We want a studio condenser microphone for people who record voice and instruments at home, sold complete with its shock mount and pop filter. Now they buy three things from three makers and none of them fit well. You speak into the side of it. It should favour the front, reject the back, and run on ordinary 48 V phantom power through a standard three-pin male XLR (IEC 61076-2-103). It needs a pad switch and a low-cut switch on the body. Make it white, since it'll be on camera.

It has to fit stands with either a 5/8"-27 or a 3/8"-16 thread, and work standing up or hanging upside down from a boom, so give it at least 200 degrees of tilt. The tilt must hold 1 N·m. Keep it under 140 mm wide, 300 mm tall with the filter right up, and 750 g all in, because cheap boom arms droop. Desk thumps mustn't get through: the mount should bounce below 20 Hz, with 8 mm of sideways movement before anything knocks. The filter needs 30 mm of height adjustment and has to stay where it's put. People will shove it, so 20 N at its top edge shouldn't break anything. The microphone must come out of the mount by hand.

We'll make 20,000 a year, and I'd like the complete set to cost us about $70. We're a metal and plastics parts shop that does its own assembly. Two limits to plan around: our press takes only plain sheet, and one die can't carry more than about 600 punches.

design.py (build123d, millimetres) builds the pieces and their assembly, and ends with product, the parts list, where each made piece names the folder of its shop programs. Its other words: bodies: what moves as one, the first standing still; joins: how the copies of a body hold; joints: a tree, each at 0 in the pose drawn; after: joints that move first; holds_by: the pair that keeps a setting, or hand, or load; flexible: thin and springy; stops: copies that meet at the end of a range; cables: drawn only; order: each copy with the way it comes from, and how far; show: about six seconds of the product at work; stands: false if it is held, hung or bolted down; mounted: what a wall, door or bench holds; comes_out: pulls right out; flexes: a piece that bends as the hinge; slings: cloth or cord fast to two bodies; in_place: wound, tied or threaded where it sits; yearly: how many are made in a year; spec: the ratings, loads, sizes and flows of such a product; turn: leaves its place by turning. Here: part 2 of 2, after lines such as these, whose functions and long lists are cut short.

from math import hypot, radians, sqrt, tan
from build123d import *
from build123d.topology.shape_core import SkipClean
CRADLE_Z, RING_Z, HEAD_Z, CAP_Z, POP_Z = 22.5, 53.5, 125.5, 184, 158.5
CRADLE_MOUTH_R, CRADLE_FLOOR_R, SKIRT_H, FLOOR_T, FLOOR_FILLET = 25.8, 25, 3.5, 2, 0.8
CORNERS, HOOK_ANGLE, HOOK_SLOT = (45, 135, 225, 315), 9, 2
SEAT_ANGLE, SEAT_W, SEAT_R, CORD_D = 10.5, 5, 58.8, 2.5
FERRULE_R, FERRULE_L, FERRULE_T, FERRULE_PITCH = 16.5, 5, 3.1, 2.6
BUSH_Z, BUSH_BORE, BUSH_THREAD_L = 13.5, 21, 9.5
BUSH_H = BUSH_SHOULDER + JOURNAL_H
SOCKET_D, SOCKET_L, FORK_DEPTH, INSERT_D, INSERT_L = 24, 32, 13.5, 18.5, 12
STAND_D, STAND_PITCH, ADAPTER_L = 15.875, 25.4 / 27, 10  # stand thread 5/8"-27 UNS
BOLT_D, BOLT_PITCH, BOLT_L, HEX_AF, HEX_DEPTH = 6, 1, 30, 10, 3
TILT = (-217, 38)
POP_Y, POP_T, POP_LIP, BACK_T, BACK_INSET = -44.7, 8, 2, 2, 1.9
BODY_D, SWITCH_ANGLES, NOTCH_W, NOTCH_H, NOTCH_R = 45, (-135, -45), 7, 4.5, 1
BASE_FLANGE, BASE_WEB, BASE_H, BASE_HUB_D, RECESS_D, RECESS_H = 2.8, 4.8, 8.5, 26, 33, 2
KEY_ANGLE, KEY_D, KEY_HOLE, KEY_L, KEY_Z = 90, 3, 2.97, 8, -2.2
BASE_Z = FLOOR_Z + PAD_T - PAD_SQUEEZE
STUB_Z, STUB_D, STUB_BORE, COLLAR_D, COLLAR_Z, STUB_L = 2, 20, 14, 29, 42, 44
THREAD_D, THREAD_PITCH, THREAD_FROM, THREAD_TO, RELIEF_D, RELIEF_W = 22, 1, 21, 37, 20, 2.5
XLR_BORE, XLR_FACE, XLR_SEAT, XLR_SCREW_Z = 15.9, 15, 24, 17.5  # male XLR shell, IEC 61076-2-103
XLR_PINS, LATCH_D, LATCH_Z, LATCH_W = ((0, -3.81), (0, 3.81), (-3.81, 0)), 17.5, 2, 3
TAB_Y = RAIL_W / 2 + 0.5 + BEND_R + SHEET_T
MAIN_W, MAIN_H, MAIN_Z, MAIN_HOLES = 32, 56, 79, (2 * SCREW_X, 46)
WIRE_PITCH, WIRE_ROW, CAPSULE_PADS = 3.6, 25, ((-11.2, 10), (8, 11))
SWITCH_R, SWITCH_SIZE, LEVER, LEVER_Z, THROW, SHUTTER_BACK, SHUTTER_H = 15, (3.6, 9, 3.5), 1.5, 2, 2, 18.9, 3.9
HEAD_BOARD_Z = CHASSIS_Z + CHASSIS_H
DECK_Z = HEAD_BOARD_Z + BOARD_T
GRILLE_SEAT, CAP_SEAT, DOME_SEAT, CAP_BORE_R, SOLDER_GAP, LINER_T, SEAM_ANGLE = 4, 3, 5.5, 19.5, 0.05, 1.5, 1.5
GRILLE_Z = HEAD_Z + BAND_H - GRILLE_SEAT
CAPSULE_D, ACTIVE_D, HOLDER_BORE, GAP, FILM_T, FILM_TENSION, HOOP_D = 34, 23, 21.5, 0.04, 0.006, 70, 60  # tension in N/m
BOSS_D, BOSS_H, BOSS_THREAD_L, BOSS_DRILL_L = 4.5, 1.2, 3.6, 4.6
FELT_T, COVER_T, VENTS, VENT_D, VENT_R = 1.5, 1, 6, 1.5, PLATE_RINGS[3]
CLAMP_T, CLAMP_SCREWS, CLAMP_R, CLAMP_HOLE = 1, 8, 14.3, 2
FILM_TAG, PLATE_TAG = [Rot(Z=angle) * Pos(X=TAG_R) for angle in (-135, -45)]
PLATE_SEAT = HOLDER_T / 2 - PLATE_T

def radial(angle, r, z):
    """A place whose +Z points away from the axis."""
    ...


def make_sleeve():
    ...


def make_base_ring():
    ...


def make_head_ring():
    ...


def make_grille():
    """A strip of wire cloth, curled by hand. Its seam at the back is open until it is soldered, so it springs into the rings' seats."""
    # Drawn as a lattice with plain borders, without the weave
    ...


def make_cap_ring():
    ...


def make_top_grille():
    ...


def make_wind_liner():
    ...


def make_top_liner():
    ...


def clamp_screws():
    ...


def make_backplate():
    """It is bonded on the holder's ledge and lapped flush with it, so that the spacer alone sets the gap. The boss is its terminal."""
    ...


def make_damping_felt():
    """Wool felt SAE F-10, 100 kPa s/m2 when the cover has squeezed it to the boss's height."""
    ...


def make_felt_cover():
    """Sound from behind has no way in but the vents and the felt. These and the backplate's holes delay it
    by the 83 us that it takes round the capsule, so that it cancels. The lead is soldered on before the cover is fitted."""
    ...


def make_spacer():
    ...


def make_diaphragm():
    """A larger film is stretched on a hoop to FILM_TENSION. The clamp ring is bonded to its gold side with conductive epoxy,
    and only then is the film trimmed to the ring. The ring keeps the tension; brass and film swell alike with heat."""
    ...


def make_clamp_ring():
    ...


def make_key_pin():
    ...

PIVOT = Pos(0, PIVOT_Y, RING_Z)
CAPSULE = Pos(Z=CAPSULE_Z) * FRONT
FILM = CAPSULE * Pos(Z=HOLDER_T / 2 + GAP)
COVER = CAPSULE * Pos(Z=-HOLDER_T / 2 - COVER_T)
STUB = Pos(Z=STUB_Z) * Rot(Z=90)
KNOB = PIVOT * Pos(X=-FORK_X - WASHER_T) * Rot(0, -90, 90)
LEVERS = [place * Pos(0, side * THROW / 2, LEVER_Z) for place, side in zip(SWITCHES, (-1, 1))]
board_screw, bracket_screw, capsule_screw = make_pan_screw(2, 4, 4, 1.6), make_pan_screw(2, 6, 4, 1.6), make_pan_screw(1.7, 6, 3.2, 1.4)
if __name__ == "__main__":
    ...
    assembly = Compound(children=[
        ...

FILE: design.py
        CAPSULE * Pos(Z=PLATE_SEAT) * make_backplate(),  # Backplate-1
        CAPSULE * Pos(Z=PLATE_SEAT - FELT_T) * make_damping_felt(),  # Damping felt-1
        COVER * make_felt_cover(),  # Felt cover-1
        COVER * Rot(X=180) * board_screw,  # Board screw-5
        FILM * Pos(Z=-GAP) * make_spacer(),  # Spacer-1
        FILM * make_diaphragm(),  # Diaphragm-1
        FILM * Pos(Z=FILM_T) * make_clamp_ring(),  # Clamp ring-1

        *[FILM * hole * Pos(Z=FILM_T + CLAMP_T) * capsule_screw for hole in clamp_screws()],  # Capsule screw
        Pos(Z=HEAD_Z) * make_head_ring(),  # Head ring-1
        radial(KEY_ANGLE, BODY_D / 2 - KEY_L - 0.2, HEAD_Z + KEY_Z) * make_key_pin(),  # Key pin-1
        Pos(Z=GRILLE_Z) * make_grille(),  # Grille-1
        Pos(Z=GRILLE_Z) * make_wind_liner(),  # Wind liner-1
        Pos(Z=CAP_Z + CAP_SEAT - LINER_T) * make_top_liner(),  # Top liner-1
        Pos(Z=CAP_Z) * make_cap_ring(),  # Cap ring-1
        Pos(Z=CAP_Z + DOME_SEAT) * make_top_grille(),  # Top grille-1
        Pos(Z=BASE_Z + BASE_FLANGE) * make_sleeve(),  # Sleeve-1
        Pos(Z=BASE_Z) * make_base_ring(),  # Base ring-1
    ])

UP, DOWN, LEFT, RIGHT, FORE, AFT = [0, 0, 1], [0, 0, -1], [-1, 0, 0], [1, 0, 0], [0, -1, 0], [0, 1, 0]
SWITCH_NAME = "slide switch SPDT, right-angle SMD, 9 x 3.6, 2 mm travel, 6 V 0.3 A"
MADE = {  # material, finish: pieces
    ("PA6-GF30", "white plastic"): ["Stand socket", "Wing knob", "Outer ring", "Cradle", "Pop frame", "Pop back ring"],
    ("PC-ABS", "white plastic"): ["Nut grip"],
    ("ABS", "black plastic"): ["Slider", "Bracket"],
    ("PBT-GF30", "black plastic"): ["Capsule holder"],
    ("brass C360", "white paint"): ["Sleeve", "Base ring", "Head ring", "Cap ring", "Nut bush"],
    ("brass C360", "nickel"): ["Stub"],
    ("brass C360", "brass"): ["Backplate"],
    ("brass C260", "white paint"): ["Top grille"],
    ("brass C260", "gold"): ["Clamp ring"],
    ("brass C260", "nickel"): ["Felt cover"],
    ("structural steel S355", "tin"): ["Chassis"],
    ("bolt steel 23MnB4", "white paint"): ["Stem core"],
    ("FR4", "green plastic"): ["Main board", "Head board"],
    ("silicone", "white rubber"): ["Stem bush", "Isolator"],
    ("rubber EPDM", "grey rubber"): ["Seat pad"],
    ("card", "grey plastic"): ["Friction washer"],  # vulcanised fibre
    ("foam", "black foam"): ["Wind liner", "Top liner"],
    ("felt", "grey felt"): ["Damping felt"],
    ("PET", "clear"): ["Spacer"],
    ("PET", "#d4af37 plastic"): ["Diaphragm"],
}


def thread(male, d, pitch, start, end):
    return {"male": male, "d": d, "pitch": pitch, "from": start, "to": end}


THREADS = {
    "Stub": [thread(True, THREAD_D, THREAD_PITCH, [0, 0, THREAD_FROM], [0, 0, THREAD_TO])],
    "Base ring": [thread(False, THREAD_D, THREAD_PITCH, [0, 0, RECESS_H], [0, 0, BASE_H])],
    "Nut bush": [thread(False, THREAD_D, THREAD_PITCH, [0, 0, BUSH_H], [0, 0, BUSH_H - BUSH_THREAD_L])],
    "Backplate": [thread(False, 2, 0.4, [0, 0, -BOSS_H], [0, 0, BOSS_THREAD_L - BOSS_H])],
}


def copies(name, *numbers):
    return [f"{name}-{n}" for n in numbers]


def put(names, way, travel):
    return {"put": [names] if isinstance(names, str) else names, "from": way, "travel": travel}


def wire(colour, *points):
    return {"d": 1, "finish": f"{colour} plastic", "through": [["microphone", list(at), way] for at, way in points]}


def along(place, way):
    return list((place * Pos(*way)).position - place.position)


CORDS = copies("Cord", 1, 2, 3, 4)

product = {
    "name": "Studio condenser microphone with shock mount and pop filter",
    "yearly": 20000,
    "pieces": {
        **{name: {"folder": name.lower().replace(" ", "_"), "material": material, "finish": finish, **({"threads": THREADS[name]} if name in THREADS else {})}
           for (material, finish), names in MADE.items() for name in names},
        "Thread adapter": {"bought": "stand thread adapter 5/8-27 to 3/8-16", "material": "brass", "finish": "brass",
                           "threads": [thread(True, STAND_D, STAND_PITCH, [0, 0, 0], [0, 0, ADAPTER_L]), thread(False, 9.525, 25.4 / 16, [0, 0, -2.5], [0, 0, ADAPTER_L])]},
        "Stand insert": {"bought": "knurled brass insert 5/8-27 x 12", "material": "brass", "finish": "brass",
                         "threads": [thread(False, STAND_D, STAND_PITCH, [0, 0, 0], [0, 0, INSERT_L])]},
        # Mesh comes from the roll, cut to size
        "Pop screen": {"bought": "expanded aluminium mesh 3.7 x 2.5, coated white, cut to size", "material": "aluminium", "finish": "white paint"},
        "Grille": {"bought": "woven steel wire cloth, tinned, aperture 1.4, wire 0.5, cut 141 x 53", "material": "steel", "finish": "white paint"},
        "Key pin": {"bought": "ISO2338 3x8"},
        "Bolt": {"bought": "ISO4017 M6x30"},
        "Washer": {"bought": "ISO7089 M6"},
        "Knob nut": {"bought": "ISO4032 M6"},
        "Cord": {"bought": "soft braided elastic cord 2.5 mm, 3 N at quarter stretch, cut 240 long", "material": "rubber", "finish": "white fabric"},
        "Ferrule": {"bought": "duplex crimp ferrule for 2.5 mm cord", "material": "aluminium", "finish": "aluminium"},
        "Shim": {"bought": "nylon shim washer 26.2 x 31 x 0.5", "material": "PA6", "finish": "white plastic"},
        "Snap ring": {"bought": "snap ring SW 26", "material": "spring steel", "finish": "blackened steel", "flexible": True},
        "XLR insert": {"bought": "XLR insert, 3 pins, male, IEC 61076-2-103, 50 V, with earth tab", "material": "PA6", "finish": "black plastic", "grams": 5,
                       "threads": [thread(False, 2, 0.4, [XLR_BORE / 2, 0, XLR_SCREW_Z - XLR_FACE], [2.5, 0, XLR_SCREW_Z - XLR_FACE])]},
        "Sunk screw": {"bought": "ISO10642 M2x6"},
        "Board screw": {"bought": "ISO7045 M2x4"},
        "Bracket screw": {"bought": "ISO7045 M2x6"},
        "Capsule screw": {"bought": "TAPPING 1.7x6"},
        "Switch": {"bought": SWITCH_NAME, "material": "steel", "finish": "nickel", "grams": 0.3},
        "Switch lever": {"bought": SWITCH_NAME, "material": "PA6", "finish": "black plastic", "grams": 0.05},
    },
    "bodies": {
        "stand": ["Stand socket-1", "Stand insert-1", "Thread adapter-1", "Bolt-1", "Washer-1"],
        "knob": ["Wing knob-1", "Knob nut-1"],
        "ring": ["Outer ring-1", "Stem bush-1", *copies("Friction washer", 1, 2)],
        "filter": ["Pop frame-1", "Stem core-1", "Pop back ring-1", "Pop screen-1"],
        "cradle": ["Cradle-1", "Seat pad-1", "Shim-1", *CORDS, *copies("Ferrule", 1, 2, 3, 4)],
        "nut": ["Nut bush-1", "Nut grip-1", "Snap ring-1"],
        "microphone": ["Chassis-1", "Stub-1", "Key pin-1", "XLR insert-1", "Main board-1", "Head board-1", "Bracket-1", "Isolator-1", "Capsule holder-1", "Backplate-1",
                       "Damping felt-1", "Felt cover-1", "Spacer-1", "Diaphragm-1", "Clamp ring-1", "Head ring-1", "Grille-1", "Wind liner-1", "Top liner-1",
                       "Cap ring-1", "Top grille-1", "Sleeve-1", "Base ring-1", *copies("Switch", 1, 2), *copies("Sunk screw", 1, 2, 3),
                       *copies("Board screw", 1, 2, 3, 4, 5), *copies("Bracket screw", 1, 2), *copies("Capsule screw", *range(1, CLAMP_SCREWS + 1))],
        "pad slider": ["Switch lever-1", "Slider-1"],
        "high-pass slider": ["Switch lever-2", "Slider-2"],
    },
    "joins": [
        ["Wing knob-1", "Knob nut-1", "overmould"], ["Bolt-1", "Stand socket-1", "press"], ["Stem bush-1", "Outer ring-1", "snap"], ["Seat pad-1", "Cradle-1", "glue"],
        # Each loop is wound round the ring; only its own pull keeps it in the cradle's hooks
        *[[cord, "Outer ring-1", "tie"] for cord in CORDS], *[[f"Ferrule-{n}", f"Cord-{n}", "crimp"] for n in (1, 2, 3, 4)],
        ["Nut grip-1", "Nut bush-1", "press"], ["Snap ring-1", "Nut bush-1", "snap"],
        *[[f"Friction washer-{n}", "Outer ring-1", "glue"] for n in (1, 2)],
        *[[name, "Pop frame-1", "glue"] for name in ("Pop screen-1", "Pop back ring-1")],  # one bead of epoxy beds both
        ["Backplate-1", "Capsule holder-1", "glue"], ["Clamp ring-1", "Diaphragm-1", "glue"],
        *[[f"Switch-{n}", "Head board-1", "solder"] for n in (1, 2)], *[[f"Slider-{n}", f"Switch lever-{n}", "press"] for n in (1, 2)],
        ["Isolator-1", "Bracket-1", "snap"], ["Capsule holder-1", "Isolator-1", "snap"],
        ["Grille-1", "Head ring-1", "solder"], ["Grille-1", "Cap ring-1", "solder"], ["Top grille-1", "Cap ring-1", "solder"],
        ["Stub-1", "Chassis-1", "solder"],  # soft solder; the stub's collar carries the pull
        ["Key pin-1", "Head ring-1", "press"], ["Stand socket-1", "Stand insert-1", "overmould"], ["Pop frame-1", "Stem core-1", "overmould"],
    ],

    "joints": [
        {"name": "knob", "type": "screw", "on": "stand", "moves": "knob", "at": KNOB.position, "axis": LEFT, "pitch": BOLT_PITCH, "range": [0, 2880], "comes_out": True},
        {"name": "tilt", "type": "hinge", "on": "stand", "moves": "ring", "at": PIVOT.position, "axis": RIGHT, "range": TILT,
         "after": {"knob": 180}, "holds_by": ["Friction washer-1", "Stand socket-1"]},
        {"name": "filter", "type": "turn-slide", "on": "ring", "moves": "filter", "at": [0, POP_Y, RING_Z], "axis": UP,
         "range": {"slide": [-11.5, 45], "turn": [-2, 2]}, "comes_out": True, "holds_by": ["Stem bush-1", "Stem core-1"]},
        # All four cords stretch, and the cradle moves every way
        {"name": "sway", "type": "hinge", "on": "ring", "moves": "cradle", "at": [0, 0, RING_Z], "axis": along(Rot(Z=CORNERS[0] + SEAT_ANGLE), RIGHT), "range": [-13, 13], "flexes": "Cord-1"},
        {"name": "nut", "type": "hinge", "on": "cradle", "moves": "nut", "at": [0, 0, CRADLE_Z + SKIRT_H], "axis": UP, "after": {"unscrew": 180}},
        {"name": "unscrew", "type": "screw", "on": "nut", "moves": "microphone", "at": [0, 0, BASE_Z], "axis": UP, "pitch": THREAD_PITCH,
         "range": [0, 2880], "comes_out": True, "holds_by": ["Seat pad-1", "Base ring-1"]},
        *[{"name": name, "type": "slide", "on": "microphone", "moves": f"{name} slider", "at": place.position, "axis": along(place, way), "range": [0, THROW],
           "holds_by": [f"Switch-{n}", f"Switch lever-{n}"]} for n, name, place, way in zip((1, 2), ("pad", "high-pass"), LEVERS, (AFT, FORE))],
    ],
    "stops": [{"joint": "tilt", "at": end, "between": ["Outer ring-1", "Stand socket-1"]} for end in TILT],
    "slings": [[cord, "ring", "cradle"] for cord in CORDS],  # they are always taut, and stretch instead of stopping the cradle
    "cables": [
        wire("white", ((FILM * FILM_TAG).position, AFT), ((*CAPSULE_PADS[0], DECK_Z), DOWN)),
        wire("blue", ((COVER * PLATE_TAG).position, AFT), ((*CAPSULE_PADS[1], DECK_Z), DOWN)),
        *[wire(colour, (((k - 1.5) * WIRE_PITCH, 0, HEAD_BOARD_Z), DOWN), (((k - 1.5) * WIRE_PITCH, -TAB_Y, MAIN_Z + WIRE_ROW), FORE))
          for k, colour in enumerate(("blue", "red", "black", "yellow"))],
        *[wire(colour, ((STUB * Pos(*pin, XLR_SEAT + 4)).position, UP), ((STUB * Pos(*pin, STUB_L)).position, UP),
               ((k * WIRE_PITCH, -TAB_Y, MAIN_Z - WIRE_ROW), FORE))
          for k, pin, colour in zip((-1, 0, 1), XLR_PINS, ("black", "red", "orange"))],
    ],

    "order": [  # socket, knob and pop frame aren't put on their inserts but moulded round them
        {"put": ["Outer ring-1"]}, put("Stem bush-1", UP, 12), put("Friction washer-1", LEFT, 5), put("Friction washer-2", RIGHT, 5),
        {"group": "socket", "steps": [{"put": ["Stand insert-1"]}, put("Stand socket-1", UP, INSERT_L + 1)]},
        {"group": "knob", "steps": [{"put": ["Knob nut-1"]}, put("Wing knob-1", LEFT, 9)]},
        put("@socket", DOWN, 25), put("Bolt-1", RIGHT, 30), put("Washer-1", LEFT, 15), put("@knob", LEFT, 14), put("Thread adapter-1", DOWN, 12),
        {"group": "cradle", "steps": [
            {"put": ["Nut bush-1"]}, put("Nut grip-1", DOWN, 6), put("Cradle-1", UP, 12), put("Shim-1", UP, 65), put("Snap ring-1", UP, 65), put("Seat pad-1", UP, 65)]},
        *[{"group": f"loop {n}", "steps": [{"put": [f"Cord-{n}"]}, put(f"Ferrule-{n}", along(Rot(Z=corner), LEFT), FERRULE_L + 1)]} for n, corner in enumerate(CORNERS, 1)],
        put("@cradle", UP, 65), *[{"put": [f"@loop {n}"], "in_place": "wound"} for n in (1, 2, 3, 4)],
        {"group": "diaphragm", "steps": [{"put": ["Diaphragm-1"]}, put("Clamp ring-1", FORE, 4)]},  # on the stretching hoop; trimmed when cured
        {"group": "capsule", "steps": [
            {"put": ["Capsule holder-1"]}, put("Backplate-1", FORE, 7),  # cured, lapped and washed before the rest goes on
            put("Damping felt-1", AFT, 4), put("Felt cover-1", AFT, 4), put("Board screw-5", AFT, 6),
            put("Spacer-1", FORE, 4), put("@diaphragm", FORE, 4), put(copies("Capsule screw", *range(1, CLAMP_SCREWS + 1)), FORE, 7)]},
        {"group": "switch board", "steps": [
            {"put": ["Head board-1"]}, *[put([f"Switch-{n}", f"Switch lever-{n}"], UP, 5) for n in (1, 2)],
            *[put(f"Slider-{n}", along(place, RIGHT), 5) for n, place in enumerate(LEVERS, 1)]]},
        {"group": "head", "steps": [
            {"put": ["Head ring-1"]}, put("Grille-1", UP, 6), put("Cap ring-1", UP, 5),
            put("Top grille-1", UP, 5), put("Key pin-1", AFT, 10),
            put("Top liner-1", DOWN, 80), put("Wind liner-1", DOWN, 80)]},  # after soldering and painting; the foam is folded to pass the ring
        {"group": "microphone", "steps": [
            {"put": ["Chassis-1"]}, {"put": ["Stub-1"], "path": [[0, 0, 2.75], [0, 30, 0]]}, put("XLR insert-1", DOWN, 30), put("Sunk screw-1", AFT, 8), put("Main board-1", FORE, 20),
            put(copies("Board screw", 1, 2, 3, 4), FORE, 10), put("@switch board", UP, 5), put("Bracket-1", UP, 8),
            put(copies("Bracket screw", 1, 2), UP, 10), put("Isolator-1", UP, 6), put("@capsule", UP, 12), put("@head", UP, 70),
            put("Sunk screw-2", LEFT, 8), put("Sunk screw-3", RIGHT, 8), put("Sleeve-1", DOWN, 125), put("Base ring-1", DOWN, 38)]},
        put("@microphone", UP, 90),
        {"group": "filter", "steps": [
            {"put": ["Stem core-1"]}, put("Pop frame-1", UP, 36), put("Pop screen-1", AFT, 8), put("Pop back ring-1", AFT, 8)]},
        put("@filter", UP, 50),
    ],
    "show": [
        {"move": {"filter.slide": 28}, "seconds": 1},
        {"move": {"pad": THROW, "high-pass": THROW, "nut": -180, "unscrew": 180}, "seconds": 1},
        {"move": {"filter.slide": 0, "nut": 0, "unscrew": 0, "knob": 180}, "seconds": 1},
        {"move": {"tilt": -35}, "seconds": 1}, {"move": {"tilt": 0}, "seconds": 1},
        {"move": {"knob": 0, "sway": 6}, "seconds": 0.5}, {"move": {"sway": -4}, "seconds": 0.5}, {"move": {"sway": 0}, "seconds": 0.5},
    ],
    "spec": {
        "size": [127, None, 225], "grams": 650, "volts": 48, "watts": 0.16,
        "mates": [["Stand insert-1", "5/8-27"], ["Thread adapter-1", "3/8-16"]],
        "loads": [{"joint": "tilt", "newton_metres": 1}],
        "work": [{"drive": name, "by": "finger", "out": name, "travel": THROW, "newtons": 3} for name in ("pad", "high-pass")],
    },
    "stands": False,
    "mounted": ["Thread adapter-1"],  # on a stand's 3/8" stud
}
